We need a small three-arm robot base on omniwheels for the lab, so the motion-control group can try out driving in any direction and turning on the way. It's a one-off: one built this year. It works indoors on dry, hard floors with 0.5 kg of experiment sitting over the centre. It has to turn on the spot inside a 330 mm circle and weigh no more than 1.4 kg without that payload. Keep 6 mm of air under everything but the wheels, because there are taped cables on the floor.

It should do 0.5 m/s in any direction, loaded, and get there in half a second. Run it at 6 V with 9 W of motor power in all. No tether: commands come by radio, and I want five hours of driving from a charge. If the radio link drops, it must stop by itself within 0.3 m, and one switch on the base must cut all the drives. It charges from the 9 V, 1 A adapters we already have, with 3.5 x 1.35 mm plugs.

Students will run it hard, so a worn wheel, a dead motor or a tired battery must come off at the bench with hand tools, and without soldering on the robot.

# The design

**What the floor asks of each wheel**

1. At the limits the base weighs 1.4 + 0.5 = 1.9 kg, or 18.6 N. That is 6.2 N a wheel. An omniwheel with two rows touches the floor now on one row, now on the other, so the shares shift; I design for 7 N down. With a grip of about 0.8, the floor can push sideways with up to 6 N.
2. Reaching 0.5 m/s in 0.5 s takes 1.9 kg x 1 m/s² = 1.9 N. I add 0.9 N for rolling drag (5% of weight, assumed). When the base moves square to one arm, that arm's wheel gives two thirds of the 2.8 N, so 1.9 N at the rim.

**Arm layout: motor inside, wheel outside**

3. Each arm is a line: motor, then wheel, on one radial axle. The wheel's mid-plane is 127 mm from the centre. The far corner of its bracket, at 146 mm out and 12.5 mm aside, sweeps a 293 mm circle.
   - With the motor outboard of the wheel, the tip would reach 146 + 2 + 68 = 216 mm. To fit the 330 mm circle, the wheels would have to move in to about 76 mm, which makes the base easy to tip.
4. The payload owns the centre, so the battery goes on the arms. Fifteen cells in a central block would fill that place.

**Drive: 29:1, straight onto the wheel**

5. The wheel is 40 mm across, so 1.9 N needs 0.038 N m. A 16 mm, 3 W, 6 V motor gives 2.4 mN m rated. Through 29.16:1 at 81% that is 0.057 N m, and 0.15 N m at the current limit.
6. Without load the wheel turns at 12,000 / 29.16 = 412 rpm, or 0.86 m/s at the rim. At rated torque the motor draws 0.55 A, about a third of its estimated 1.6 A stall current, and keeps about two thirds of that speed, 0.56 m/s.
7. The wheel needs a second bearing. Hung on the gearhead alone, 7 N on the outer row would load the front sleeve with 7 x 37.8 / 8.5 = 31 N. So a U bracket straddles the wheel, and a 3 mm pin in the hub's far end runs in a bronze bush in the outer leg.
8. The outer leg blocks a screwdriver from reaching the gearhead's face. A flange therefore goes on the gearhead at the bench. Its 17.97 mm spigot enters the inner leg, and two M2 screws hold it from the motor side.

**Wheel: six rollers, one circle**

9. One row of three rollers covers only half the rim. Two rows, half a step apart, cover all of it: each 20 mm barrel spans 60 degrees of the 40 mm circle. The carrier is 38 mm across, so its lugs stay 1 mm off the floor.
10. The roller pins are 2 x 23.8 mm needle rollers. Their seats are blind at both ends and split between carrier and cap, so the pins are laid in and can't work out. The seats are 24.2 mm long and leave under 0.5 mm of wall to the rim, so there is little room for a longer pin.

**Arm section: board inside, cells outside**

11. The arm is a 9.5 x 14 x 1.6 mm aluminium channel, open on top. At the cable window, counting only the two walls, 7 N x 105 mm on 98 mm³ gives 7.5 MPa, which is very little.
   - A closed tube of that size would be about 30 times stiffer in twist. But the board and the screws go in from above, so the channel stays open.
12. A Y-shaped spider lies in the three channels and sets the 120 degrees. It has 0.05 mm of play in milled seats.

**Battery: five cells round each arm**

13. Five NiMH cells in series give 6 V. Size 4/3 A holds 3.8 Ah; at 0.55 A for the motor and about 0.03 A for electronics that is 6.5 hours. AA cells of 2 Ah would last 3.4 hours.
14. One cell lies on the channel, one on each side and two beneath, over rubber tape and under two ties. They clear the motor by 3.8 mm, and the ties clear it by 0.8 mm.
15. The cells are wired through tags welded on at the bench, with a resettable 2 A fuse in the link between the two lowest cells. The pack ends in a plug under the arm, so it comes off without soldering.

**Boards, stop and cables**

16. A 6 mm wide drive board sits in each channel. A 22 x 56 mm centre board hangs under the spider on 8 mm standoffs, with radio, main switch and charging jack. Switch and jack face the open gap between two arms.
17. After 0.1 s without a command, a run line drops and each board shorts its motor's winding. The main switch cuts all three drives.
18. Each motor's six-way ribbon rises from the encoder, arches over the cells and plugs in outboard of them, where the channel is open. A six-wire lead joins each drive board to the centre.

**Making one**

- Arms: sawn from channel, then milled and drilled. Brackets: slices of 38.1 mm channel; motor face, flange bore and bush seat are cut in one set-up, so the axle is in line whatever the extrusion's angle.
- Spider: milled from 6061 plate. The corners of the Y are drilled out, since a cutter can't leave them sharp.
- Motor flange, hub, bush: turned, with the fits of each cut in one chucking.
- Carriers and caps: sintered PA12. The pockets and half seats need no tooling; only the carrier's hexagon is broached.
- Rollers: TPU treads on acetal cores, both turned. Cell tags: cut from nickel silver strip, those for the bases also bent. Drive and centre boards: FR4, etched and fitted with their parts.
- Bought: gearmotors with encoders, cells, pins, connectors, ties, screws.

**Assembly and service**

1. Build the wheels. Screw the flange to the gearhead, then fix the hub to the shaft.
2. Press the bush into the bracket, lift the wheel in from below, push the drive through it and fit two screws.
3. Screw on the arm, then the board. Lay the tagged cells round the arm from the lowest up and tie them.
4. Screw the three arms to the spider, add the centre board and plug in the bus leads. The pack plugs go in last.

With its ribbon unplugged, three screws free a bracket with wheel and motor; the two flange screws then part them. A pack needs its own plug and the ribbon's pulled, and two ties cut.

**Check against the brief**

- 330 mm circle: met, 293 mm.
- 1.4 kg: estimated at 1.2 kg, of which the cells are 15 x 51 = 765 g; to be weighed.
- 0.5 kg payload: met for strength, 7.5 MPa at the arm's window and 7 N x 130 mm / 90 mm³ = 10 MPa at the spider's inner holes, where the alloys yield at 170 MPa or more. Its seat is missing: see the deck below.
- 6 mm of air: met, 8.4 mm under the brackets.
- 0.5 m/s in 0.5 s: met by calculation on 6 V; to be tested on a nearly empty pack.
- 6 V and 9 W: met as rated power, three motors of 3 W; at the current limit they draw more, for up to 2 s.
- Five hours: 6.5 calculated; to be tested.
- Stop within 0.3 m: the 0.1 s delay costs about 0.1 m at top speed, which is 0.86 / 0.87 = 0.99 m/s along an arm; the braking distance is to be tested.
- One switch for all the drives: met, since each board's MOSFET feeds its motor only while the switch grounds a shared line.
- Radio, no tether: met on the base, which carries its own packs and a radio module; the operator's radio is still to be chosen.
- 9 V, 1 A adapter: met, three packs at 0.2 A each draw 0.6 A, and the jack takes the 3.5 x 1.35 mm plug.
- Bench service: met, but each pack change uses two new ties.

Weak spots I accept, except the last two, which stay open:

- A charge takes 24 hours, because each pack gets only 0.2 A.
- The open arms twist by about 1 degree under a full 6 N side push at the floor.
- The rollers meet without overlap, and the contact jumps 16 mm between rows, so the base won't run perfectly smoothly.
- There is no holding brake.
- There is no deck; the payload has only the spider and its screws to fix to. A deck over the centre, carried by the spider, must be added before release.
- The ribbon loops stand open and can snag. Each needs a clip that holds it down on the pack before students drive the base.

design.py (build123d, millimetres) builds the pieces and their assembly, and ends with product, the parts list, where each made piece names the folder of its shop programs. Its other words: bodies: what moves as one, the first standing still; joins: how the copies of a body hold; joints: a tree, each at 0 in the pose drawn; holds_by: the pair that keeps a setting, or hand, or load; flexible: thin and springy; stops: copies that meet at the end of a range; couples: gears, screws, belts and cables; rolls: how it runs on the floor; cables: drawn only; order: each copy with the way it comes from, and how far; show: about six seconds of the product at work; along: threaded on before the wire is fixed; carries: the load of its use; yearly: how many are made in a year; spec: the ratings, loads, sizes and flows of such a product; drives: what moves each axis; tools: tool points with their payload. Part 1 of 2:

FILE: design.py
"""A three-arm omniwheel robot base.

An arm's own frame has x outward from the centre, y across and z up from the floor.
Pieces on an axle are built about z, which points outward when they are fitted.
"""
import math

from build123d import *


# Layout
ARM_ANGLES = {"near": -90, "right": 30, "left": 150}
WHEEL_ANGLES = {"near": 5, "right": -65, "left": -65}  # from an outer roller on top
WHEEL_AT = 127
WHEEL_D = 40
AXLE_Z = WHEEL_D / 2
LEAD_IN = 0.3

# Screws. Every steel screw goes in with medium threadlocker.
M2, M2_PITCH, M2_CLEAR, M2_SINK = 2, 0.4, 2.2, 4.6
M25, M25_PITCH, M25_CLEAR = 2.5, 0.45, 2.7
M3, M3_PITCH = 3, 0.5

# Bracket: a slice of 1 1/2 x 1 1/2 x 1/8 inch channel
BRACKET_SIZE = 38.1
BRACKET_WALL = 3.2
BRACKET_W = 25
AXLE_DROP = 26.5
TIP_HOLE_D = 2.5
BRACKET_SCREWS = (1, 12.5)  # from the wheel's mid-plane; the inner one lies under the ribbon plug, past the board's end
FACING = 0.3  # milled off the inner leg as it is bored, so that the motor stands square to the axle
SEAT_D, SEAT_DEPTH = 5, 1.9  # blind seat of the bush
SEAT_DRILL, SEAT_DRILL_DEPTH = 4.9, 2.4
LEG_GAP = BRACKET_SIZE - 2 * BRACKET_WALL
INNER_FACE = WHEEL_AT - BRACKET_SIZE / 2 + FACING

# Arm
ARM_L = 145
ARM_W, ARM_H, ARM_WALL = 9.5, 14, 1.6
ARM_Z = AXLE_Z + AXLE_DROP
FLOOR_Z = ARM_Z + ARM_WALL
MITRE = 30
SPIDER_SCREWS = (5, 26)
WINDOW_AT, WINDOW_L, WINDOW_W, WINDOW_R = 35, 10, 5.6, 1.1  # for the pack socket and the bus lead

# Spider
SPIDER_L, SPIDER_W, SPIDER_H = 29.5, 6.45, 12
SPIDER_SEAT_L, SPIDER_SEAT_W = 30.5, 6.5  # milled in the channel, so that the walls share the twist of a knock
RELIEF_D, RELIEF_AT = 4, 5.5  # drilled out for the arms' sharp corners

# Omniwheel. Each roller spans its 60 degrees of the rim; the lugs stay 1 off the floor.
WHEEL_W = 29
CARRIER_D, CARRIER_EDGE_R = 38, 6
WEB_T = 1.6
ROLLERS_A_ROW = 3
ROLLER_D, ROLLER_L = 13.5, 20
ROLLER_AT = (WHEEL_D - ROLLER_D) / 2
ROW_AT = 8
POCKET_L, POCKET_GAP = 20.6, 0.5
TREAD_BORE = 5
CORE_D, CORE_L, CORE_BORE = 5.1, 20.2, 2.1
CORE_KNURL_L = 10  # a diamond knurl in the middle, whose crests rise 0.1 into the tread
ROLLER_PIN_D, ROLLER_PIN_L = 2, 23.8  # a needle roller, whose length is held to h13 and so lies in the blind seat
PIN_SEAT_D, PIN_SEAT_L, PIN_SEAT_CHAMFER = 2.1, 24.2, 0.3  # blind at both ends, half in the carrier and half in its cap
HEX_BORE, CAP_HEX = 9.05, 9.4  # as sintered; the carrier's is sized for the hub, the cap's clears it
CAP_T = WHEEL_W / 2 - ROW_AT
PEG_AT, PEG_D, PEG_L, PEG_PLAY = 9.5, 2, 2, 0.2
LUG_SCREW_AT, LUG_SCREW_D, LUG_SCREW_L = 15.5, 2.2, 9.5
LUG_PILOT, LUG_CLEAR, LUG_COUNTERBORE, LUG_GRIP = 1.7, 2.4, 4.5, 2.5

# Hub and outer bearing
HUB_AF, HUB_L = 9, 28.5
NECK_D, NECK_L = 6.2, 1.8
SHAFT_BORE_DEPTH, AXLE_PIN_HOLE = 9, 2.97  # both H7: the g6 shaft slides, the m6 pin is pressed to a gauge ring
SET_SCREW_AT, SET_SCREW_L = 2.5, 3
AXLE_PIN_D, AXLE_PIN_L, AXLE_PIN_OUT = 3, 12, 3.5
WASHER_D, WASHER_BORE, WASHER_T = 12, 6.4, 1.6
BUSH_D, BUSH_L, BUSH_BORE = 5.03, 1.8, 3.1
BUSH_FLANGE_D, BUSH_FLANGE_T = 13, 1.2
HUB_AT = WHEEL_AT - WHEEL_W / 2

# Motor flange
FLANGE_D, FLANGE_T = 20, 2
SPIGOT_BORE, SPIGOT_D, SPIGOT_L = 18, 17.97, 2.2
EAR_AT, EAR_R, EAR_ANGLES, EAR_BLEND_R = 11.5, 2.6, (35, 145), 2.2
SHAFT_CLEAR = 4
FACE_AT = INNER_FACE - FLANGE_T

# Gearmotor. Its face is that of a 16 mm planetary gearhead: pilot 7, two M2 on an 11 circle, shaft 3.
MOTOR_D = 16
GEARHEAD_L, CAN_L, BRUSH_CAP_L, ENCODER_L = 29, 18, 11, 10
ENCODER_D = 15
CAN_HOLE_D, CAN_HOLE_AT = 1.5, 7.5
PILOT_D, PILOT_L, PILOT_PLAY = 7, 1.5, 0.2
FACE_SCREW_AT, FACE_THREAD_L = 5.5, 5
SHAFT_D, SHAFT_L, SHAFT_FLAT, SHAFT_FLAT_L = 3, 12, 1.3, 7

# Inside of the gearmotor, measured back from its face
MODULE, SUN_TEETH, PLANET_TEETH, RING_TEETH = 0.3, 10, 17, 44
STAGE_RATIO = 1 + RING_TEETH / SUN_TEETH
PLANET_AT = MODULE * (SUN_TEETH + PLANET_TEETH) / 2
PLANET_W, PLANET_PIN_D = 4, 1.5
CAGE_D, CAGE_T = 11.5, 2
RUNNING_GAP = 0.1
NOSE_L, SLEEVE_D, SLEEVE_L = 11, 6, 4
STAGE_L = CAGE_T + PLANET_W + 0.5
ROTOR_SHAFT_D = 1.5
CAN_WALL, CAN_FRONT_T, CAN_PILOT_D = 1, 1.5, 6
MAGNET_D, MAGNET_L = 10.5, 13.5
WINDING_D, WINDING_WALL, WINDING_L = 13.4, 1.1, 15
COMMUTATOR_D, COMMUTATOR_L = 3, 5
CAP_WALL = 1.2
DISC_D, DISC_T = 9, 2
ENCODER_LINES = 16
HALL_APART = 90 + 360 / ENCODER_LINES / 4
CAN_AT = -GEARHEAD_L
BRUSH_CAP_AT = CAN_AT - CAN_L
ENCODER_AT = BRUSH_CAP_AT - BRUSH_CAP_L
TAIL_AT = ENCODER_AT - ENCODER_L

# Pack: five 4/3 A cells, strung on wires and nested round the arm
CELL_D, CELL_L = 17, 67
CELL_AT = 40.5
BUTTON_D, BUTTON_H = 8, 1
RIM_BORE, TROUGH_DEPTH = 12, 0.8
CRIMP_AT, CRIMP_R = 4.5, 0.6
RING_D, RING_BORE, RING_T = 16.5, 8.5, 0.25
TAG_W, TAG_T, TAG_R = 2.5, 0.2, 0.4
BUTTON_TAG_FROM, BUTTON_TAG_TO = -2.5, 6.5  # from the cell's axis; it ends over the ring
BASE_TAG_FOOT, BASE_TAG_LEG = 5, 6
BASE_TAG_ANGLES = (222, 135, 100, 38, -41)  # each toward the groove that its wire runs in
PLUS_TAG_ANGLE = -75
LEAD_D = 1.1  # 24 AWG
STRAP_AT, STRAP_SIZE, STRAP_TAB = 75, (12, 5.5, 1.2), (5, 4, 0.15)  # the pack's fuse, between the two lowest cells
PAD_H, PAD_T = 16, 0.5  # between the cells' bases and the bracket
TIE_AT = (50, 98)
TIE_W, TIE_T = 3.6, 1.1
TIE_HEAD_L, TIE_HEAD_W, TIE_HEAD_H, TIE_TAIL = 5.5, 6, 4, 1
CELL_R = CELL_D / 2
LINER_AT, LINER_L, LINER_T, LINER_SQUEEZED = 47.5, 60, 0.5, 0.4
TOP_Z = ARM_Z + ARM_H + LINER_SQUEEZED + math.sqrt(CELL_R**2 - (ARM_W / 2 - ARM_WALL) ** 2)
SIDE_Y = ARM_W / 2 + LINER_SQUEEZED + CELL_R
LOW_Z = ARM_Z - math.sqrt((CELL_R + LINER_SQUEEZED) ** 2 - (CELL_R - ARM_W / 2) ** 2)
SIDE_Z = LOW_Z + math.sqrt(CELL_D**2 - (SIDE_Y - CELL_R) ** 2)
CELLS = [(0, TOP_Z), (SIDE_Y, SIDE_Z), (CELL_R, LOW_Z), (-CELL_R, LOW_Z), (-SIDE_Y, SIDE_Z)]  # in series, minus first

# Drive board in the channel
BOARD_FROM, BOARD_TO, BOARD_W, BOARD_T, BOARD_R = 30, 125, 6, 1.6, 1
BOARD_SCREWS = (43.5, 112)  # the inner one has a nut; the outer one, beside the header, goes into the bracket
BOARD_SCREW_L = 8
SPACER_D, SPACER_H = 4, 2
BOARD_Z = FLOOR_Z + SPACER_H
BOARD_TOP = BOARD_Z + BOARD_T

# Pack socket and plug: JST PH, 2-way, top entry. They hang through the arm's floor
PACK_SOCKET_AT, PACK_SOCKET_SIZE, PACK_PITCH, PACK_PINS_ASIDE = 36, (5.9, 4.5, 6), 2, 0.55
PACK_PLUG_SIZE, PACK_PLUG_IN, PACK_FLANGE = (4.7, 3.4, 6.8), 4.8, (5.8, 4.5, 1.2)
PACK_PIN, PACK_HOLE_D = 0.5, 0.75
PACK_PLUG_Z = BOARD_Z - PACK_SOCKET_SIZE[2] + PACK_PLUG_IN

# Bus lead: six wires of 28 AWG from each drive board to a latching JST GH plug
BUS_WAYS, BUS_WIRE_D, BUS_HOLE_D = 6, 0.8, 0.6
BUS_COLUMNS = (31, 32.3)
BUS_PITCH, BUS_SOCKET_SIZE = 1.25, (4.25, 10.75, 4.05)
BUS_PLUG_SIZE, BUS_PLUG_IN, BUS_LATCH = (2.4, 8.75, 5.75), 2.5, (1.2, 4, 5)

# Centre board under the spider: radio, main switch and charging jack
CENTRE_W, CENTRE_FROM, CENTRE_TO, CENTRE_R = 22, -22, 34, 3
STANDOFF_AF, STANDOFF_H = 4.5, 8
CENTRE_TOP = ARM_Z - STANDOFF_H
CENTRE_Z = CENTRE_TOP - BOARD_T
BUS_SOCKET_IN, BUS_SOCKET_AT = 5, 13
BUS_SOCKETS = {"near": ((0, CENTRE_FROM + BUS_SOCKET_IN), -90),  # place, and the way to the nearest edge
               "right": ((CENTRE_W / 2 - BUS_SOCKET_IN, BUS_SOCKET_AT), 0), "left": ((BUS_SOCKET_IN - CENTRE_W / 2, BUS_SOCKET_AT), 180)}
SWITCH_AT, SWITCH_SIZE, SWITCH_KNOB, SWITCH_TRAVEL = 21.6, (8.6, 4.3, 4.7), (2, 2, 4), 2
SLIDER_SIZE, SLIDER_AT = (4, 3, 1), 3
SWITCH_HOLES = [(-4.1, 1.5), (-2, 0.8), (0, 0.8), (2, 0.8), (4.1, 1.5)]  # place and diameter
JACK_SIZE, JACK_BORE, JACK_PIN_D, JACK_DEPTH = (8, 9.3, 5.3), 3.9, 1.35, 7.5  # for a 3.5 x 1.35 DC plug
JACK_PEGS, JACK_PEG_D = (3.15, -1.85), 1
JACK_AT = CENTRE_TO - JACK_SIZE[1] / 2

# Ribbon plug: DIN 41651, 2 x 5 at 2.54, without a side bump. Ways 8 to 10 are blanked; a spare pin in way 7 keys it.
PLUG_AT = 121
PLUG_L, PLUG_W, PLUG_H = 17.3, 6, 7.2
PLUG_BAR_W, PLUG_BAR_T, PLUG_CLIP_L = 3.6, 1.2, 1.5
PIN_PITCH, PIN_SIZE, PIN_UP, PIN_DOWN, PIN_HOLE_D = 2.54, 0.64, 5, 2.4, 1  # the tails are cropped after soldering
CONTACT_GRIP = 0.06
HEADER_H = 1.5
HEADER_AT = PLUG_AT - PIN_PITCH
PLUG_Z = BOARD_TOP + HEADER_H
RIBBON_WAYS, RIBBON_PITCH = 6, 1.27
RIBBON_SLOT = 1.5

BASE = (Align.CENTER, Align.CENTER, Align.MIN)
HANGING = (Align.CENTER, Align.CENTER, Align.MAX)


def polar(radius, angle):
    return radius * math.cos(math.radians(angle)), radius * math.sin(math.radians(angle))


def circles(part, diameter):
    """The round edges of that diameter."""
    return part.edges().filter_by(GeomType.CIRCLE).filter_by(lambda e: abs(2 * e.radius - diameter) < 1e-4)


def ends(edges, axis=Axis.Z):
    """The first and the last of some edges along an axis."""
    groups = edges.group_by(axis)
    return groups[0] + groups[-1]


EARS = [polar(EAR_AT, angle) for angle in EAR_ANGLES]
FACE_SCREWS = [(-FACE_SCREW_AT, 0), (FACE_SCREW_AT, 0)]
ROLLER_ANGLES = [90 + 360 / ROLLERS_A_ROW * k for k in range(ROLLERS_A_ROW)]
LUG_ANGLES = [angle + 180 / ROLLERS_A_ROW for angle in ROLLER_ANGLES]
ROLLER_SEATS = [*((ROW_AT, angle) for angle in ROLLER_ANGLES), *((-ROW_AT, angle) for angle in LUG_ANGLES)]
ROWS = [Plane.XY.offset(ROW_AT), Plane.XY.rotated((180, 0, 0)).offset(ROW_AT)]  # the inner row is the outer one turned over
PEGS = [polar(PEG_AT, angle) for angle in LUG_ANGLES]
LUG_SCREWS = [polar(LUG_SCREW_AT, angle) for angle in LUG_ANGLES]
HEADER_WAYS = [(column * PIN_PITCH, row * PIN_PITCH / 2) for column in (-1, 0, 1, 2) for row in (-1, 1)]
HEADER_PINS = HEADER_WAYS[:-1]
PACK_PINS = [(-PACK_PITCH / 2, PACK_PINS_ASIDE), (PACK_PITCH / 2, PACK_PINS_ASIDE)]  # minus, plus
BUS_ROW = [(BUS_WAYS - 1) / 2 - way for way in range(BUS_WAYS)]
BUS_HOLES = [(BUS_COLUMNS[way % 2], aside * BUS_WIRE_D) for way, aside in enumerate(BUS_ROW)]
CENTRE_SCREWS = [polar(SPIDER_SCREWS[0], angle) for angle in ARM_ANGLES.values()]
FLANGE_TOP = FLANGE_T + SPIGOT_L


# ---------------------------------------------------------------- frame

def make_arm():
    """Channel with a 120 degree point. The origin is under the point."""
    setback = ARM_W / 2 * math.tan(math.radians(MITRE))
    with BuildPart() as arm:
        with BuildSketch():
            Polygon((0, 0), (setback, -ARM_W / 2), (ARM_L, -ARM_W / 2), (ARM_L, ARM_W / 2), (setback, ARM_W / 2), align=None)
        extrude(amount=ARM_H)
        with BuildSketch(Plane.YZ):
            with Locations((0, ARM_WALL + ARM_H / 2)):
                Rectangle(ARM_W - 2 * ARM_WALL, ARM_H)
        extrude(amount=ARM_L, mode=Mode.SUBTRACT)
        with BuildSketch(Plane.XY.offset(ARM_WALL)):
            SlotCenterToCenter(2 * SPIDER_SEAT_L, SPIDER_SEAT_W)
        extrude(amount=ARM_H, mode=Mode.SUBTRACT)
        with Locations(*[(x, 0) for x in SPIDER_SCREWS], *[(WHEEL_AT + x, 0) for x in BRACKET_SCREWS]):
            Hole(M25_CLEAR / 2)
        with Locations(*[(x, 0) for x in BOARD_SCREWS]):
            Hole(M2_CLEAR / 2)
        with BuildSketch():
            with Locations((WINDOW_AT, 0)):
                RectangleRounded(WINDOW_L, WINDOW_W, WINDOW_R)
        extrude(amount=ARM_WALL, mode=Mode.SUBTRACT)
    return arm.part


def make_spider():
    """Y piece that lies in the three channels and sets them at 120 degrees."""
    with BuildPart() as spider:
        with BuildSketch():
            with PolarLocations(SPIDER_L / 2, len(ARM_ANGLES)):
                Rectangle(SPIDER_L, SPIDER_W)
        extrude(amount=SPIDER_H)
        chamfer(spider.faces().sort_by(Axis.Z)[0].edges(), LEAD_IN)
        with PolarLocations(RELIEF_AT, len(ARM_ANGLES), start_angle=60):
            Hole(RELIEF_D / 2)
        for radius in SPIDER_SCREWS:
            with PolarLocations(radius, len(ARM_ANGLES)):
                Hole(M25_CLEAR / 2)
    return spider.part


def make_bracket():
    """Inverted U round the wheel. The origin is the wheel's centre; x is the axle, outward."""
    inner_leg = Plane.YZ.offset(INNER_FACE - WHEEL_AT)
    outer_leg = Plane.YZ.offset(LEG_GAP / 2)
    with BuildPart() as bracket:
        with BuildSketch(Plane.XZ):
            with Locations((0, AXLE_DROP - BRACKET_SIZE / 2)):
                Rectangle(BRACKET_SIZE, BRACKET_SIZE)
            with Locations((0, AXLE_DROP - BRACKET_SIZE / 2 - BRACKET_WALL)):
                Rectangle(LEG_GAP, BRACKET_SIZE, mode=Mode.SUBTRACT)
        extrude(amount=BRACKET_W / 2, both=True)
        split(bisect_by=inner_leg)
        with BuildSketch(inner_leg):
            Circle(SPIGOT_BORE / 2)
            with Locations(*EARS):
                Circle(M2 / 2)
        extrude(amount=BRACKET_WALL, mode=Mode.SUBTRACT)
        for diameter, depth in ((TIP_HOLE_D, BRACKET_WALL), (SEAT_DRILL, SEAT_DRILL_DEPTH), (SEAT_D, SEAT_DEPTH)):
            with BuildSketch(outer_leg):
                Circle(diameter / 2)
            extrude(amount=depth, mode=Mode.SUBTRACT)
        with Locations(*[(x, 0, AXLE_DROP) for x in BRACKET_SCREWS]):
            Hole(M25 / 2, BRACKET_WALL)
        with Locations((BOARD_SCREWS[1] - WHEEL_AT, 0, AXLE_DROP)):
            Hole(M2 / 2, BRACKET_WALL + 2 * M2_PITCH)
        chamfer(circles(bracket, SPIGOT_BORE).sort_by(Axis.X)[0], LEAD_IN)
    return bracket.part


def make_bush():
    """Outer bearing of the axle; its flange is the wheel's thrust face. z = 0 lies on the leg."""
    with BuildPart() as bush:
        Cylinder(BUSH_FLANGE_D / 2, BUSH_FLANGE_T, align=HANGING)
        Cylinder(BUSH_D / 2, BUSH_L, align=BASE)
        Hole(BUSH_BORE / 2)
        chamfer(circles(bush, BUSH_D).sort_by(Axis.Z)[-1], LEAD_IN)
        chamfer(circles(bush, BUSH_BORE).sort_by(Axis.Z)[0], LEAD_IN)
    return bush.part


def make_motor_flange():
    """Goes on the gearhead at the bench, then into the inner leg. z = 0 lies on the gearhead's face."""
    with BuildPart() as flange:
        with BuildSketch() as outline:
            Circle(FLANGE_D / 2)
            with Locations(*EARS):
                Circle(EAR_R)
            fillet(outline.vertices().filter_by(lambda v: v.Y > 1 and abs(math.hypot(v.X, v.Y) - FLANGE_D / 2) < 1e-4), EAR_BLEND_R)
        extrude(amount=FLANGE_T)
        Cylinder(SPIGOT_D / 2, FLANGE_TOP, align=BASE)
        chamfer(circles(flange, SPIGOT_D).sort_by(Axis.Z)[-1], LEAD_IN)
        Cylinder(PILOT_D / 2, PILOT_L + PILOT_PLAY, align=BASE, mode=Mode.SUBTRACT)
        chamfer(circles(flange, PILOT_D).sort_by(Axis.Z)[0], LEAD_IN)
        Hole(SHAFT_CLEAR / 2)
        with Locations(*EARS):
            Hole(M2_CLEAR / 2)
        with Locations(*[(x, y, FLANGE_TOP) for x, y in FACE_SCREWS]):
            CounterSinkHole(M2_CLEAR / 2, M2_SINK / 2, counter_sink_angle=90)
    return flange.part


# ---------------------------------------------------------------- wheel

def make_hub():
    """Hexagon that carries the wheel. z = 0 is the hexagon's inner end; the set screw comes from +y."""
    with BuildPart() as hub:
        with BuildSketch():
            RegularPolygon(HUB_AF / 2, 6, major_radius=False)
        extrude(amount=HUB_L)
        with BuildSketch(Plane.XZ):
            Polygon((HUB_AF / 2 - LEAD_IN, HUB_L), (HUB_AF, HUB_L - HUB_AF / 2 - LEAD_IN), (HUB_AF, HUB_L), align=None)
        revolve(axis=Axis.Z, mode=Mode.SUBTRACT)
        Cylinder(NECK_D / 2, NECK_L, align=HANGING)
        with Locations((0, 0, -NECK_L)):
            Cylinder(SHAFT_D / 2, SHAFT_BORE_DEPTH, align=BASE, mode=Mode.SUBTRACT)
        Hole(AXLE_PIN_HOLE / 2)
        chamfer(circles(hub, AXLE_PIN_HOLE).group_by(Axis.Z)[-1], LEAD_IN)
        chamfer((circles(hub, SHAFT_D) + circles(hub, NECK_D)).group_by(Axis.Z)[0], LEAD_IN)
        with BuildSketch(Plane.XZ):
            with Locations((0, SET_SCREW_AT)):
                Circle(M3 / 2)
        extrude(amount=-HUB_AF, mode=Mode.SUBTRACT)
    return hub.part


def barrel_radius(along):
    """A roller's radius at a distance from its middle: its outline lies on the wheel's circle."""
    return math.sqrt((WHEEL_D / 2) ** 2 - along**2) - ROLLER_AT


def pockets():
    """The room for a row of rollers, seen along the axle."""
    half = POCKET_L / 2
    corner, belly = (ROLLER_AT - barrel_radius(along) - POCKET_GAP for along in (half, 0))
    with BuildSketch() as pocket:
        with BuildLine():
            Polyline((corner, half), (WHEEL_D / 2, half), (WHEEL_D / 2, -half), (corner, -half))
            ThreePointArc((corner, -half), (belly, 0), (corner, half))
        make_face()
    with BuildSketch() as row:
        with PolarLocations(0, ROLLERS_A_ROW, start_angle=ROLLER_ANGLES[0]):
            add(pocket.sketch)
    return row.sketch


def pin_seat():
    with BuildPart() as seat:
        Cylinder(PIN_SEAT_D / 2, PIN_SEAT_L)
        chamfer(circles(seat, PIN_SEAT_D), PIN_SEAT_CHAMFER)
    return seat.part


def make_omniwheel_carrier():
    """A middle web with three lugs on each side, the two rows half a step apart. It ends at the planes of the pins."""
    row_pockets, seat = pockets(), pin_seat()
    with BuildPart() as carrier:
        Cylinder(CARRIER_D / 2, 2 * ROW_AT)
        with BuildSketch():
            RegularPolygon(HEX_BORE / 2, 6, major_radius=False)
        extrude(amount=ROW_AT, both=True, mode=Mode.SUBTRACT)
        chamfer(ends(carrier.edges().filter_by(GeomType.LINE).filter_by(Plane.XY)), LEAD_IN)
        for row in ROWS:
            extrude(row * row_pockets, amount=WEB_T / 2 - ROW_AT, dir=row.z_dir, mode=Mode.SUBTRACT)
            with Locations(row):
                with Locations(*PEGS):
                    CounterSinkHole((PEG_D + PEG_PLAY) / 2, (PEG_D + PEG_PLAY) / 2 + LEAD_IN, PEG_L + LEAD_IN, 90)
                with Locations(*LUG_SCREWS):
                    CounterSinkHole(LUG_PILOT / 2, LUG_PILOT / 2 + LEAD_IN, ROW_AT + WEB_T, 90)
        with Locations(*[roller_seat(*at) for at in ROLLER_SEATS]):
            add(seat, mode=Mode.SUBTRACT)
    return carrier.part


def make_carrier_cap():
    """Shuts a row's three pins in their seats. z = 0 lies on the carrier, which its pegs enter."""
    row_pockets, seat = pockets(), pin_seat()
    with BuildPart() as cap:
        Cylinder(CARRIER_D / 2, CAP_T, align=BASE)
        fillet(circles(cap, CARRIER_D).sort_by(Axis.Z)[-1], CARRIER_EDGE_R)
        with BuildSketch():
            RegularPolygon(CAP_HEX / 2, 6, major_radius=False)
        extrude(amount=CAP_T, mode=Mode.SUBTRACT)
        chamfer(cap.edges().filter_by(GeomType.LINE).group_by(Axis.Z)[-1], LEAD_IN)
        extrude(row_pockets, amount=CAP_T, dir=(0, 0, 1), mode=Mode.SUBTRACT)
        with Locations(*[roller_seat(0, angle) for angle in ROLLER_ANGLES]):
            add(seat, mode=Mode.SUBTRACT)
        with Locations(*[(x, y, CAP_T) for x, y in LUG_SCREWS]):
            CounterBoreHole(LUG_CLEAR / 2, LUG_COUNTERBORE / 2, CAP_T - LUG_GRIP)
        with Locations(*PEGS):
            Cylinder(PEG_D / 2, PEG_L, align=HANGING)
    return cap.part


def make_roller_tread():
    half = ROLLER_L / 2
    with BuildPart() as tread:
        with BuildSketch(Plane.XZ):
            with BuildLine():
                Polyline((barrel_radius(half), half), (TREAD_BORE / 2, half), (TREAD_BORE / 2, -half), (barrel_radius(half), -half))
                ThreePointArc((barrel_radius(half), -half), (ROLLER_D / 2, 0), (barrel_radius(half), half))
            make_face()
        revolve(axis=Axis.Z)
    return tread.part


def make_roller_core():
    """Bearing sleeve of a roller, knurled to hold the tread. Its ends stand proud and keep the tread off the lugs."""
    with BuildPart() as core:
        Cylinder(CORE_D / 2, CORE_L)
        Hole(CORE_BORE / 2)
        chamfer(circles(core, CORE_D), LEAD_IN)
    return core.part


# ---------------------------------------------------------------- gearmotor (bought; teeth are left at their pitch circles)

def tube(outside, bore, start, end):
    with BuildPart() as ring:
        with BuildSketch(Plane.XY.offset(start)):
            Circle(outside / 2)
            Circle(bore / 2, mode=Mode.SUBTRACT)
        extrude(amount=end - start)
    return ring.part


def make_gearhead_housing():
    """Front flange, ring gear and motor plate."""
    with BuildPart() as housing:
        Cylinder(MOTOR_D / 2, GEARHEAD_L, align=HANGING)
        Cylinder(PILOT_D / 2, PILOT_L, align=BASE)
        chamfer(circles(housing, MOTOR_D), LEAD_IN)
        Hole(SLEEVE_D / 2)
        with Locations((0, 0, -NOSE_L)):
            Cylinder(MODULE * RING_TEETH / 2, 2 * STAGE_L + 0.5, align=HANGING, mode=Mode.SUBTRACT)
        with Locations(*FACE_SCREWS):
            Hole(M2 / 2, FACE_THREAD_L)
    return housing.part


def make_gearhead_sleeve():
    return tube(SLEEVE_D, SHAFT_D + RUNNING_GAP / 2, -SLEEVE_L, 0)


def make_planet_cage():
    """A disc with three planet pins behind it; z = 0 is its front."""
    with BuildPart() as cage:
        Cylinder(CAGE_D / 2, CAGE_T, align=HANGING)
        with PolarLocations(PLANET_AT, 3):
            Cylinder(PLANET_PIN_D / 2, CAGE_T + PLANET_W + RUNNING_GAP, align=HANGING)
    return cage.part


def make_output_shaft():
    """Second-stage carrier and shaft; the flat faces +y."""
    with BuildPart() as shaft:
        with Locations((0, 0, -NOSE_L - RUNNING_GAP)):
            add(make_planet_cage())
            Cylinder(SHAFT_D / 2, NOSE_L + RUNNING_GAP + SHAFT_L, align=BASE)
        chamfer(circles(shaft, SHAFT_D).sort_by(Axis.Z)[-1], LEAD_IN)
        with Locations((0, SHAFT_FLAT + SHAFT_D / 2, SHAFT_L)):
            Box(SHAFT_D, SHAFT_D, SHAFT_FLAT_L, align=HANGING, mode=Mode.SUBTRACT)
    return shaft.part


def make_middle_carrier():
    """First-stage carrier with the second stage's sun."""
    with BuildPart() as carrier:
        add(make_planet_cage())
        Cylinder((MODULE * SUN_TEETH - RUNNING_GAP) / 2, STAGE_L - CAGE_T - RUNNING_GAP, align=BASE)
    return carrier.part


def make_planet():
    return tube(MODULE * PLANET_TEETH - RUNNING_GAP, PLANET_PIN_D + RUNNING_GAP / 2, -PLANET_W, 0)


def make_motor_can():
    with BuildPart() as can:
        Cylinder(MOTOR_D / 2, CAN_L, align=HANGING)
        Cylinder(CAN_PILOT_D / 2, CAN_FRONT_T, align=BASE)
        with Locations((0, 0, -CAN_FRONT_T)):
            Cylinder(MOTOR_D / 2 - CAN_WALL, CAN_L, align=HANGING, mode=Mode.SUBTRACT)
            Cylinder(COMMUTATOR_D / 2, MAGNET_L, align=HANGING)
        Hole((ROTOR_SHAFT_D + RUNNING_GAP / 2) / 2)
        with Locations(Plane.YZ.offset(MOTOR_D / 2)):
            with Locations((0, -CAN_HOLE_AT)):
                Hole(CAN_HOLE_D / 2, 2 * CAN_WALL)
    return can.part


def make_motor_magnet():
    return tube(MAGNET_D, COMMUTATOR_D, -CAN_FRONT_T - MAGNET_L, -CAN_FRONT_T)


def make_motor_rotor():
    """Bell winding, commutator and shaft, with the first stage's sun. z = 0 is the can's front."""
    sun_top = GEARHEAD_L - NOSE_L - STAGE_L - CAGE_T - 2 * RUNNING_GAP
    bell_end = -CAN_FRONT_T - 0.5 - WINDING_L
    with BuildPart() as rotor:
        with Locations((0, 0, bell_end)):
            Cylinder(WINDING_D / 2, WINDING_L, align=BASE)
            Cylinder(COMMUTATOR_D / 2, COMMUTATOR_L, align=HANGING)
        with Locations((0, 0, bell_end + WINDING_WALL)):
            Cylinder(WINDING_D / 2 - WINDING_WALL, WINDING_L, align=BASE, mode=Mode.SUBTRACT)
        with Locations((0, 0, sun_top)):
            Cylinder((MODULE * SUN_TEETH - RUNNING_GAP) / 2, PLANET_W, align=HANGING)
            Cylinder(ROTOR_SHAFT_D / 2, sun_top + CAN_AT - TAIL_AT - LEAD_IN, align=HANGING)
    return rotor.part


def make_brush_cap():
    """Rear cover with the tail bearing and two brush leaves."""
    with BuildPart() as cap:
        Cylinder(MOTOR_D / 2, BRUSH_CAP_L, align=HANGING)
        chamfer(circles(cap, MOTOR_D).sort_by(Axis.Z)[0], LEAD_IN)
        Hole(MOTOR_D / 2 - CAP_WALL, BRUSH_CAP_L - 2 * CAP_WALL)
        Hole((ROTOR_SHAFT_D + RUNNING_GAP / 2) / 2)
        with PolarLocations((COMMUTATOR_D + RUNNING_GAP + LEAD_IN) / 2, 2):
            with Locations((0, MOTOR_D / 5, -COMMUTATOR_L / 2)):
                Box(LEAD_IN, MOTOR_D / 2, 2)
    return cap.part


def make_encoder_cap():
    with BuildPart() as cap:
        Cylinder(ENCODER_D / 2, ENCODER_L, align=HANGING)
        fillet(circles(cap, ENCODER_D).sort_by(Axis.Z)[0], 0.8)
        Hole(ENCODER_D / 2 - CAP_WALL, ENCODER_L - CAP_WALL)
        Hole(CAN_PILOT_D / 2)
    return cap.part


def make_encoder_board():
    """Carries the two Hall sensors, four and a quarter lines apart."""
    with BuildPart() as board:
        Cylinder(ENCODER_D / 2 - CAP_WALL, 1, align=HANGING)
        with PolarLocations(DISC_D / 2 - 1, 2, angular_range=HALL_APART, endpoint=True):
            Box(1.6, 3, 2, align=HANGING)
        Hole(COMMUTATOR_D / 2)
    return board.part


def make_encoder_disc():
    with BuildPart() as disc:
        Cylinder(DISC_D / 2, DISC_T, align=HANGING)
        Cylinder(COMMUTATOR_D / 2, ENCODER_L - 3, align=HANGING)
        Hole(ROTOR_SHAFT_D / 2)
    return disc.part


# ---------------------------------------------------------------- pack

def make_cell():
    """4/3 A cell. z = 0 is the face of its plus button."""
    with BuildPart() as cell:
        with BuildSketch(Plane.XZ) as section:
            Polygon((0, 0), (BUTTON_D / 2, 0), (BUTTON_D / 2, BUTTON_H + TROUGH_DEPTH), (RIM_BORE / 2, BUTTON_H + TROUGH_DEPTH),
                    (RIM_BORE / 2, BUTTON_H), (CELL_R, BUTTON_H), (CELL_R, CELL_L), (0, CELL_L), align=None)
            fillet(section.vertices().group_by(Axis.X)[-1], CRIMP_R)
            with Locations((CELL_R, CRIMP_AT)):
                Circle(CRIMP_R, mode=Mode.SUBTRACT)
        revolve(axis=Axis.Z)
    return cell.part


def make_end_ring():
    """Covers the whole rim, so that the button is the only pole at this end."""
    return tube(RING_D, RING_BORE, BUTTON_H - RING_T, BUTTON_H)


def make_liner():
    """Rubber tape round the channel, tacky on both sides. It insulates the cells, and holds each as it is laid on until the ties squeeze them."""
    with BuildPart() as liner:
        with BuildSketch(Plane.YZ):
            with Locations((0, ARM_H / 2)):
                RectangleRounded(ARM_W + 2 * LINER_T, ARM_H + 2 * LINER_T, LINER_T)
                Rectangle(ARM_W, ARM_H, mode=Mode.SUBTRACT)
            with Locations((0, ARM_H)):
                Rectangle(ARM_W - 2 * ARM_WALL, ARM_H, mode=Mode.SUBTRACT)
        extrude(amount=LINER_L)
    return liner.part


def make_button_tag():
    """Flat strip, welded on a cell's button (at the origin) on the bench."""
    with BuildPart() as tag:
        with Locations(((BUTTON_TAG_FROM + BUTTON_TAG_TO) / 2, 0)):
            Box(BUTTON_TAG_TO - BUTTON_TAG_FROM, TAG_W, TAG_T, align=BASE)
    return tag.part


def make_base_tag():
    """Angled strip: its foot (at the origin) is welded on a cell's base on the bench; its leg lies along the same cell."""
    knee = BASE_TAG_FOOT + TAG_T / 2
    with BuildPart() as tag:
        with BuildLine(Plane.XZ) as path:
            FilletPolyline((0, TAG_T / 2), (knee, TAG_T / 2), (knee, TAG_T + BASE_TAG_LEG), radius=TAG_R + TAG_T / 2)
        with BuildSketch(Plane.YZ):
            with Locations((0, TAG_T / 2)):
                Rectangle(TAG_W, TAG_T)
        sweep(path=path.line)
    return tag.part


def make_pack_fuse():
    """Resettable strap with a solder tab at each end. z = 0 lies on the liner."""
    with BuildPart() as strap:
        Box(*STRAP_SIZE, align=HANGING)
        with Locations((0, 0, -STRAP_SIZE[2] / 2)):
            with GridLocations(STRAP_SIZE[0] + STRAP_TAB[0], 0, 2, 1):
                Box(*STRAP_TAB)
    return strap.part


def make_base_pad():
    with BuildPart() as pad:
        Box(PAD_T, BRACKET_W, PAD_H, align=(Align.MAX, Align.CENTER, Align.MAX))
    return pad.part


def make_tie(cell, angle, aside):
    """A cable tie as pulled round the pack. Its head stands at that angle on a cell, or a little aside."""
    head = Pos(*CELLS[cell]) * Rot(0, 0, angle - 90) * Pos(aside, CELL_R)
    with BuildPart() as tie:
        for reach, mode in ((CELL_R + TIE_T, Mode.ADD), (CELL_R, Mode.SUBTRACT)):
            with BuildSketch():
                Polygon(*CELLS[::-1], align=None)
                offset(amount=reach)
            extrude(amount=TIE_W / 2, both=True, mode=mode)
        with Locations(head):
            Box(TIE_HEAD_L, TIE_HEAD_H, TIE_HEAD_W, align=(Align.CENTER, Align.MIN, Align.CENTER))
            Box(TIE_T, TIE_HEAD_H + TIE_TAIL, TIE_W, align=(Align.CENTER, Align.MIN, Align.CENTER))
    return tie.part


def make_upper_tie():
    return make_tie(0, 45, 6)


def make_lower_tie():
    return make_tie(2, -55, 0)


# ---------------------------------------------------------------- boards and plugs

def make_drive_board():
    """x is the distance from the robot's centre."""
    with BuildPart() as board:
        with BuildSketch():
            with Locations(((BOARD_FROM + BOARD_TO) / 2, 0)):
                RectangleRounded(BOARD_TO - BOARD_FROM, BOARD_W, BOARD_R)
        extrude(amount=BOARD_T)
        with Locations(*[(x, 0) for x in BOARD_SCREWS]):
            Hole(M2_CLEAR / 2)
        with Locations(*[(HEADER_AT + x, y) for x, y in HEADER_WAYS]):
            Hole(PIN_HOLE_D / 2)
        with Locations(*[(PACK_SOCKET_AT + x, y) for x, y in PACK_PINS]):
            Hole(PACK_HOLE_D / 2)
        with Locations(*BUS_HOLES):
            Hole(BUS_HOLE_D / 2)
    return board.part


def make_centre_board():
    """The origin is under the robot's centre; the switch and the jack stand out between the right and the left arm."""
    with BuildPart() as board:
        with BuildSketch():
            with Locations((0, (CENTRE_FROM + CENTRE_TO) / 2)):
                RectangleRounded(CENTRE_W, CENTRE_TO - CENTRE_FROM, CENTRE_R)
        extrude(amount=BOARD_T)
        with Locations(*CENTRE_SCREWS):
            Hole(M25_CLEAR / 2)
        for x, diameter in SWITCH_HOLES:
            with Locations((x, SWITCH_AT)):
                Hole(diameter / 2)
        with Locations(*[(0, JACK_AT + y) for y in JACK_PEGS]):
            Hole(JACK_PEG_D / 2)
    return board.part


def make_switch():
    with BuildPart() as switch:
        Box(*SWITCH_SIZE, align=BASE)
        with Locations((0, 0, SLIDER_AT)):
            Box(SLIDER_SIZE[0] + SWITCH_TRAVEL, SLIDER_SIZE[1] + RUNNING_GAP, SLIDER_SIZE[2] + RUNNING_GAP, align=BASE, mode=Mode.SUBTRACT)
            Box(SWITCH_KNOB[0] + SWITCH_TRAVEL, SWITCH_KNOB[1] + RUNNING_GAP, SWITCH_SIZE[2], align=BASE, mode=Mode.SUBTRACT)
        for x, hole in SWITCH_HOLES:
            with Locations((x, 0)):
                Cylinder((hole - LEAD_IN) / 2, PIN_DOWN, align=HANGING)
    return switch.part


def make_switch_slider():
    with BuildPart() as slider:
        Box(*SLIDER_SIZE, align=BASE)
        Box(*SWITCH_KNOB[:2], SWITCH_SIZE[2] - SLIDER_AT + SWITCH_KNOB[2], align=BASE)
    return slider.part


def make_charging_jack():
    """It hangs under the board, with its mouth to +y."""
    _, length, height = JACK_SIZE
    with BuildPart() as jack:
        Box(*JACK_SIZE, align=HANGING)
        with BuildSketch(Plane.XZ.offset(-length / 2)):
            with Locations((0, -height / 2)):
                Circle(JACK_BORE / 2)
                Circle(JACK_PIN_D / 2, mode=Mode.SUBTRACT)
        extrude(amount=JACK_DEPTH, mode=Mode.SUBTRACT)
        with Locations(*[(0, y) for y in JACK_PEGS]):
            Cylinder((JACK_PEG_D - RUNNING_GAP) / 2, BOARD_T / 2, align=BASE)
    return jack.part


def make_bus_socket():
    """It hangs under the board, with its mouth down."""
    with BuildPart() as socket:
        Box(*BUS_SOCKET_SIZE, align=HANGING)
        with Locations((0, 0, BUS_PLUG_IN - BUS_SOCKET_SIZE[2])):
            add(make_bus_plug(CONTACT_GRIP), mode=Mode.SUBTRACT)
    return socket.part


def make_bus_plug(under=0):
    """Housing with its latch, which also keys it. z = 0 is its nose."""
    width, length, height = BUS_PLUG_SIZE
    with BuildPart() as plug:
        Box(width - under, length - under, height, align=HANGING)
        with Locations((-width / 2, 0)):
            Box(2 * BUS_LATCH[0], *BUS_LATCH[1:], align=HANGING)
    return plug.part


def make_pack_socket():
    """It hangs under the board, with its mouth down."""
    with BuildPart() as socket:
        Box(*PACK_SOCKET_SIZE, align=HANGING)
        with Locations((0, 0, PACK_PLUG_Z - BOARD_Z)):
            add(make_pack_plug(CONTACT_GRIP), mode=Mode.SUBTRACT)
        with Locations(*PACK_PINS):
            Box(PACK_PIN, PACK_PIN, PIN_DOWN, align=BASE)
    return socket.part


def make_pack_plug(under=0):
    """Housing with its polarising rib and the flange that it is pulled by. z = 0 is its nose."""
    length, width, height = PACK_PLUG_SIZE
    with BuildPart() as plug:
        Box(length - under, width - under, height, align=HANGING)
        Box(1, PACK_SOCKET_SIZE[1] / 2, height, align=(Align.CENTER, Align.MAX, Align.MAX))
        with Locations((0, 0, -height)):
            Box(*PACK_FLANGE, align=BASE)
    return plug.part


def make_motor_header():
    with BuildPart() as header:
        with Locations((PIN_PITCH / 2, 0)):
            Box(4 * PIN_PITCH, 2 * PIN_PITCH, HEADER_H, align=BASE)
        with Locations(*[(x, y, -PIN_DOWN) for x, y in HEADER_PINS]):
            Box(PIN_SIZE, PIN_SIZE, PIN_DOWN + HEADER_H + PIN_UP, align=BASE)
    return header.part


def make_ribbon_plug():
    """Socket body, with the bar that clamps the ribbon and its two clips."""
    with BuildPart() as plug:
        Box(PLUG_L, PLUG_W, PLUG_H, align=BASE)
        with Locations((0, 0, PLUG_H)):
            with GridLocations(PLUG_L - PLUG_CLIP_L, 0, 2, 1):
                Box(PLUG_CLIP_L, PLUG_W, RIBBON_SLOT + PLUG_BAR_T, align=BASE)
        with Locations((0, 0, PLUG_H + RIBBON_SLOT)):
            Box(PLUG_L, PLUG_BAR_W, PLUG_BAR_T, align=BASE)
        with Locations(*[(HEADER_AT - PLUG_AT + x, y) for x, y in HEADER_PINS]):
            Box(PIN_SIZE - CONTACT_GRIP, PIN_SIZE - CONTACT_GRIP, PIN_UP + 0.5, align=BASE, mode=Mode.SUBTRACT)
    return plug.part


# ---------------------------------------------------------------- standard parts

def make_screw(d, length, head_d, head_h, key, style):
    """Socket screw with a "cap", "button" or "countersunk" head."""
    top = 0 if style == "countersunk" else head_h
    with BuildPart() as screw:
        with BuildSketch(Plane.XZ):
            with BuildLine():
                tip = [(0, top), (0, -length), (0.38 * d, -length), (d / 2, 0.12 * d - length)]
                if style == "countersunk":
                    Polyline(*tip, (d / 2, -head_h), (head_d / 2, 0), close=True)
                elif style == "cap":
                    Polyline(*tip, (d / 2, 0), (head_d / 2, 0), (head_d / 2, head_h - 0.2), (head_d / 2 - 0.2, head_h), close=True)
                else:
                    Polyline((0.2 * head_d, top), *tip, (d / 2, 0), (head_d / 2, 0), (head_d / 2, 0.2))
                    RadiusArc((head_d / 2, 0.2), (0.2 * head_d, top), -head_d / 2)
            make_face()
        revolve(axis=Axis.Z)
        with BuildSketch(Plane.XY.offset(top)):
            RegularPolygon(key / 2, 6, major_radius=False)
        extrude(amount=-0.6 * head_h, mode=Mode.SUBTRACT)
    return screw.part


def make_set_screw():
    with BuildPart() as screw:
        Cylinder(M3 / 2, SET_SCREW_L, align=HANGING)
        chamfer(circles(screw, M3).sort_by(Axis.Z)[0], 0.35)
        with BuildSketch():
            RegularPolygon(0.75, 6, major_radius=False)
        extrude(amount=-1.2, mode=Mode.SUBTRACT)
    return screw.part


def make_nut(d):
    with BuildPart() as nut:
        with BuildSketch():
            RegularPolygon(d, 6, major_radius=False)
            Circle(d / 2, mode=Mode.SUBTRACT)
        extrude(amount=0.8 * d)
    return nut.part


def make_dowel(d, length):
    with BuildPart() as dowel:
        Cylinder(d / 2, length, align=BASE)
        chamfer(circles(dowel, d), d / 10)
    return dowel.part


def make_tapping_screw(d, length, head_d, head_h):
    """Pan head with a cross recess."""
    with BuildPart() as screw:
        with BuildSketch(Plane.XZ):
            Polygon((0, head_h), (0, -length), (0.1 * d, -length), (d / 2, 0.8 * d - length), (d / 2, 0), (head_d / 2, 0),
                    (head_d / 2, 0.6 * head_h), (head_d / 3, head_h), align=None)
        revolve(axis=Axis.Z)
        with BuildSketch(Plane.XY.offset(head_h)):
            Rectangle(d, d / 4)
            Rectangle(d / 4, d)
        extrude(amount=-0.6 * head_h, mode=Mode.SUBTRACT)
    return screw.part


def make_standoff():
    with BuildPart() as standoff:
        with BuildSketch():
            RegularPolygon(STANDOFF_AF / 2, 6, major_radius=False)
            Circle(M25 / 2, mode=Mode.SUBTRACT)
        extrude(amount=STANDOFF_H)
    return standoff.part


# ---------------------------------------------------------------- places

def axle(at):
    """On an arm's axle: z outward, x across, y up."""
    return Plane.YZ.offset(at).location * Pos(0, AXLE_Z)


def roller_seat(row, angle):
    return Rot(0, 0, angle) * Pos(ROLLER_AT, 0, row) * Rot(90, 0, 0)


def on_arm(name):
    return Rot(0, 0, ARM_ANGLES[name])


def on_wheel(name, at):
    return on_arm(name) * axle(at) * Rot(0, 0, WHEEL_ANGLES[name])


def on_arms(*places):
    return [on_arm(name) * place for name in ARM_ANGLES for place in places]


def on_wheels(at, *places):
    return [on_wheel(name, at) * place for name in ARM_ANGLES for place in places or [Pos()]]


def on_cell(cell, radius, angle):
    """(y, z) on the arm of a point beside a cell's axis."""
    return tuple(centre + step for centre, step in zip(CELLS[cell], polar(radius, angle)))


def bus_socket_place(name):
    at, angle = BUS_SOCKETS[name]
    return Pos(*at, CENTRE_Z) * Rot(0, 0, angle)


def tie_place(name, at, side):
    return on_arm(name) * Plane((at, 0, 0), x_dir=(0, side, 0), z_dir=(side, 0, 0)).location


ROLLER_PLACES = [roller_seat(*seat) for seat in ROLLER_SEATS]
STAGES = [-NOSE_L - RUNNING_GAP - k * STAGE_L for k in (0, 1)]
PLANET_PLACES = [Pos(*polar(PLANET_AT, 120 * k), z - CAGE_T - RUNNING_GAP) for z in STAGES for k in range(3)]
CELL_PLACES = [Plane.YZ.offset(CELL_AT).location * Pos(*cell) for cell in CELLS]
GROOVES = [on_cell(k, CELL_R + TAG_T + LEAD_D / 2, angle) for k, angle in enumerate(BASE_TAG_ANGLES)]  # where each base's wire lies
BUTTON_TAG_ANGLES = [*(math.degrees(math.atan2(z - cell[1], y - cell[0])) for cell, (y, z) in zip(CELLS, GROOVES[1:])), PLUS_TAG_ANGLE]
BUTTON_TAG_PLACES = [cell * Rot(0, 0, angle) * Pos(0, 0, -TAG_T) for cell, angle in zip(CELL_PLACES, BUTTON_TAG_ANGLES)]
BASE_TAG_PLACES = [cell * Rot(0, 0, angle) * Pos(CELL_R - BASE_TAG_FOOT, 0, CELL_L + TAG_T) * Rot(180, 0, 0) for cell, angle in zip(CELL_PLACES, BASE_TAG_ANGLES)]
SLIDER_PLACE = Pos(SWITCH_TRAVEL / 2, SWITCH_AT, CENTRE_TOP + SLIDER_AT)
UPPER_TIES = [("near", TIE_AT[0], -1), ("right", TIE_AT[1], 1), ("left", TIE_AT[1], 1)]
LOWER_TIES = [("near", TIE_AT[1], 1), ("right", TIE_AT[0], -1), ("left", TIE_AT[0], 1)]

if __name__ == "__main__":
    arm, spider, bracket, bush, flange = make_arm(), make_spider(), make_bracket(), make_bush(), make_motor_flange()
    hub, carrier, carrier_cap, tread, core = make_hub(), make_omniwheel_carrier(), make_carrier_cap(), make_roller_tread(), make_roller_core()
    housing, sleeve, output, middle, planet = make_gearhead_housing(), make_gearhead_sleeve(), make_output_shaft(), make_middle_carrier(), make_planet()
    can, magnet, rotor, brush_cap = make_motor_can(), make_motor_magnet(), make_motor_rotor(), make_brush_cap()
    encoder_cap, encoder_board, encoder_disc = make_encoder_cap(), make_encoder_board(), make_encoder_disc()
    cell, end_ring, button_tag, base_tag, pack_fuse = make_cell(), make_end_ring(), make_button_tag(), make_base_tag(), make_pack_fuse()
    liner, base_pad, upper_tie, lower_tie = make_liner(), make_base_pad(), make_upper_tie(), make_lower_tie()
    board, centre_board, switch, slider = make_drive_board(), make_centre_board(), make_switch(), make_switch_slider()
    jack, bus_socket, bus_plug, standoff = make_charging_jack(), make_bus_socket(), make_bus_plug(), make_standoff()
    pack_socket, pack_plug, header, ribbon_plug = make_pack_socket(), make_pack_plug(), make_motor_header(), make_ribbon_plug()
    spider_screw, short_screw = make_screw(M25, 16, 4.7, 1.4, 1.5, "button"), make_screw(M25, 5, 4.7, 1.4, 1.5, "button")
    cap_screw, face_screw = make_screw(M2, 5, 3.8, 2, 1.5, "cap"), make_screw(M2, 8, 4.48, 1.24, 1.3, "countersunk")
    board_screw, lug_screw = make_screw(M2, BOARD_SCREW_L, 4, 1.3, 1.3, "button"), make_tapping_screw(LUG_SCREW_D, LUG_SCREW_L, 4.2, 1.8)
    set_screw, nut, board_nut = make_set_screw(), make_nut(M25), make_nut(M2)
    axle_pin, roller_pin = make_dowel(AXLE_PIN_D, AXLE_PIN_L), make_dowel(ROLLER_PIN_D, ROLLER_PIN_L)
    washer, spacer = tube(WASHER_D, WASHER_BORE, 0, WASHER_T), tube(SPACER_D, M2_CLEAR, 0, SPACER_H)
    motor = axle(FACE_AT)

    assembly = Compound(children=[
        Pos(0, 0, FLOOR_Z) * on_arm("near") * spider,  # Spider-1
        *[p * arm for p in on_arms(Pos(0, 0, ARM_Z))],  # Arm
        *[p * spider_screw for p in on_arms(*[Pos(x, 0, FLOOR_Z + SPIDER_H) for x in SPIDER_SCREWS])],  # Spider screw
        *[p * nut for p in on_arms(Pos(SPIDER_SCREWS[1], 0, ARM_Z) * Rot(180, 0, 0))],  # Spider nut
        *[p * standoff for p in on_arms(Pos(SPIDER_SCREWS[0], 0, CENTRE_TOP))],  # Standoff

        *[p * bracket for p in on_arms(Pos(WHEEL_AT, 0, AXLE_Z))],  # Bracket
        *[p * short_screw for p in on_arms(*[Pos(WHEEL_AT + x, 0, FLOOR_Z) for x in BRACKET_SCREWS])],  # Bracket screw
        *[p * bush for p in on_arms(axle(WHEEL_AT + LEG_GAP / 2))],  # Bush
        *[p * flange for p in on_arms(motor)],  # Motor flange
        *[p * cap_screw for p in on_arms(*[motor * Pos(*ear) * Rot(180, 0, 0) for ear in EARS])],  # Flange screw
        *[p * face_screw for p in on_arms(*[motor * Pos(x, y, FLANGE_TOP - (M2_SINK - 4.48) / 2) for x, y in FACE_SCREWS])],  # Gearhead screw
        *[p * housing for p in on_arms(motor)],  # Gearhead housing
        *[p * sleeve for p in on_arms(motor * Pos(0, 0, PILOT_L), motor * Pos(0, 0, SLEEVE_L - NOSE_L))],  # Gearhead sleeve
        *[p * output for p in on_wheels(FACE_AT)],  # Output shaft
        *[p * middle for p in on_wheels(FACE_AT + STAGES[1])],  # Middle carrier
        *[p * planet for p in on_wheels(FACE_AT, *PLANET_PLACES)],  # Planet
        *[p * can for p in on_arms(axle(FACE_AT + CAN_AT))],  # Motor can
        *[p * magnet for p in on_arms(axle(FACE_AT + CAN_AT))],  # Motor magnet
        *[p * rotor for p in on_arms(axle(FACE_AT + CAN_AT))],  # Motor rotor
        *[p * brush_cap for p in on_arms(axle(FACE_AT + BRUSH_CAP_AT))],  # Brush cap
        *[p * encoder_cap for p in on_arms(axle(FACE_AT + ENCODER_AT))],  # Encoder cap
        *[p * encoder_board for p in on_arms(axle(FACE_AT + ENCODER_AT))],  # Encoder board
        *[p * encoder_disc for p in on_arms(axle(FACE_AT + ENCODER_AT - 2.5))],  # Encoder disc
        *[p * hub for p in on_wheels(HUB_AT)],  # Hub
        *[p * set_screw for p in on_wheels(HUB_AT + SET_SCREW_AT, Pos(0, SHAFT_FLAT + SET_SCREW_L) * Rot(-90, 0, 0))],  # Set screw
        *[p * axle_pin for p in on_wheels(HUB_AT + HUB_L + AXLE_PIN_OUT - AXLE_PIN_L)],  # Axle pin
        *[p * washer for p in on_wheels(HUB_AT - WASHER_T)],  # Thrust washer
        *[p * carrier for p in on_wheels(WHEEL_AT)],  # Omniwheel carrier
        *[p * carrier_cap for p in on_wheels(WHEEL_AT, *[row.location for row in ROWS])],  # Carrier cap
        *[p * lug_screw for p in on_wheels(WHEEL_AT, *[row.location * Pos(x, y, LUG_GRIP) for row in ROWS for x, y in LUG_SCREWS])],  # Lug screw
        *[p * tread for p in on_wheels(WHEEL_AT, *ROLLER_PLACES)],  # Roller tread
        *[p * core for p in on_wheels(WHEEL_AT, *ROLLER_PLACES)],  # Roller core
        *[p * Pos(0, 0, -ROLLER_PIN_L / 2) * roller_pin for p in on_wheels(WHEEL_AT, *ROLLER_PLACES)],  # Roller pin
        *[p * liner for p in on_arms(Pos(LINER_AT, 0, ARM_Z))],  # Liner
        *[p * base_pad for p in on_arms(Pos(INNER_FACE, 0, ARM_Z))],  # Base pad
        *[p * pack_fuse for p in on_arms(Pos(STRAP_AT, 0, ARM_Z - LINER_T))],  # Pack fuse
        *[p * cell for p in on_arms(*CELL_PLACES)],  # Cell
        *[p * end_ring for p in on_arms(*CELL_PLACES)],  # End ring
        *[p * button_tag for p in on_arms(*BUTTON_TAG_PLACES)],  # Button tag
        *[p * base_tag for p in on_arms(*BASE_TAG_PLACES)],  # Base tag
        *[tie_place(*at) * upper_tie for at in UPPER_TIES],  # Upper tie
        *[tie_place(*at) * lower_tie for at in LOWER_TIES],  # Lower tie
        *[p * board for p in on_arms(Pos(0, 0, BOARD_Z))],  # Drive board
        *[p * spacer for p in on_arms(*[Pos(x, 0, FLOOR_Z) for x in BOARD_SCREWS])],  # Board spacer
        *[p * board_screw for p in on_arms(*[Pos(x, 0, BOARD_TOP) for x in BOARD_SCREWS])],  # Board screw
        *[p * board_nut for p in on_arms(Pos(BOARD_SCREWS[0], 0, ARM_Z) * Rot(180, 0, 0))],  # Board nut
        *[p * pack_socket for p in on_arms(Pos(PACK_SOCKET_AT, 0, BOARD_Z))],  # Pack socket
        *[p * pack_plug for p in on_arms(Pos(PACK_SOCKET_AT, 0, PACK_PLUG_Z))],  # Pack plug
        *[p * header for p in on_arms(Pos(HEADER_AT, 0, BOARD_TOP))],  # Motor header
        *[p * ribbon_plug for p in on_arms(Pos(PLUG_AT, 0, PLUG_Z))],  # Ribbon plug
        Pos(0, 0, CENTRE_Z) * centre_board,  # Centre board-1
        *[Pos(x, y, CENTRE_Z) * Rot(180, 0, 0) * short_screw for x, y in CENTRE_SCREWS],  # Centre screw
        Pos(0, SWITCH_AT, CENTRE_TOP) * switch,  # Switch-1
        SLIDER_PLACE * slider,  # Switch slider-1
        Pos(0, JACK_AT, CENTRE_Z) * jack,  # Charging jack-1
        *[bus_socket_place(name) * bus_socket for name in ARM_ANGLES],  # Bus socket
        *[bus_socket_place(name) * Pos(0, 0, BUS_PLUG_IN - BUS_SOCKET_SIZE[2]) * bus_plug for name in ARM_ANGLES],  # Bus plug
    ])


# ---------------------------------------------------------------- cables

# The middle line of each ribbon between encoder and plug: (x, y, z) on its arm, and the way its width lies.
ACROSS, ALONG = (0, 1, 0), (1, 0, 0)
UP, DOWN = (0, 0, 1), (0, 0, -1)
OUTWARD, INWARD = (1, 0, 0), (-1, 0, 0)
RIBBON_START = ((FACE_AT + TAIL_AT + 1.5, 0, AXLE_Z + ENCODER_D / 2), ACROSS)
RIBBON_END = ((HEADER_AT, PLUG_W / 2, PLUG_Z + PLUG_H + RIBBON_SLOT / 2), ALONG)
RIBBON_DRAPES = {
    "near": [((37.5, -2, 32), ACROSS), ((31.5, -9, 37.5), ACROSS), ((31, -12, 47), ACROSS), ((33, -11, 58), ACROSS), ((36, -9, 69), (-1, 3, 0)), ((43, -5, 78), (-1, 2, 0)),
             ((52, 3, 80), (-1, 1, 0)), ((60, 11, 79), (-3, 3, -1)), ((68, 18, 76), (-1, 2, -1)), ((78, 21, 72), (0, 1, -2)),
             ((90, 21, 69), (0, 1, -2)), ((101, 19, 69), (1, 2, -1)), ((111, 12, 66), (3, 2, 0))],
    "right": [((38, 2.5, 33), ACROSS), ((35, 10, 43), ACROSS), ((33, 10, 55), ACROSS), ((38, 10, 71), ACROSS), ((51, 10, 81), ACROSS),
              ((65, 12, 79), (0, 3, -1)), ((80, 16, 73), (0, 1, -1)), ((97, 23, 66), (0, 1, -3)), ((110, 20, 63), (1, 1, -1)), ((116, 12, 62), (3, 1, -1))],
    "left": [((37.5, 2, 33), ACROSS), ((31, 9, 39), ACROSS), ((27, 11, 48), ACROSS), ((32, 14, 59), ACROSS), ((44, 17, 68), ACROSS),
             ((60, 15.5, 73), ACROSS), ((76, 12, 77), ACROSS), ((93, 10, 83), ACROSS), ((107, 9, 89), ACROSS), ((113, 9, 85), ACROSS),
             ((112, 10, 76), (1, 3, 0)), ((114, 10, 66), (3, 1, 0))],
}


def point(place, local=(0, 0, 0)):
    return [round(v, 3) for v in (place * Pos(*local)).position]


def way(place, local):
    return [round(v, 4) for v in (place * Pos(*local)).position - place.position]


def ribbon(name):
    """The six cores of an arm's ribbon, side by side."""
    stations = [RIBBON_START, *RIBBON_DRAPES[name], RIBBON_END]
    middle = [Vector(at) for at, _ in stations]
    headings = [Vector(0, 0, 1), *[((c - b).normalized() + (b - a).normalized()).normalized() for a, b, c in zip(middle, middle[1:], middle[2:])], Vector(0, -1, 0)]
    widths = [(Vector(w) - h * Vector(w).dot(h)).normalized() for (_, w), h in zip(stations, headings)]
    offsets = [(core - (RIBBON_WAYS - 1) / 2) * RIBBON_PITCH for core in range(RIBBON_WAYS)]
    return [{"d": RIBBON_PITCH, "finish": "#5c5c66 plastic",
             "through": [["frame", point(on_arm(name), at + w * aside), way(on_arm(name), h)] for at, w, h in zip(middle, widths, headings)]} for aside in offsets]


def station(place, at, heading):
    return ["frame", point(place, at), way(place, Vector(heading).normalized())]
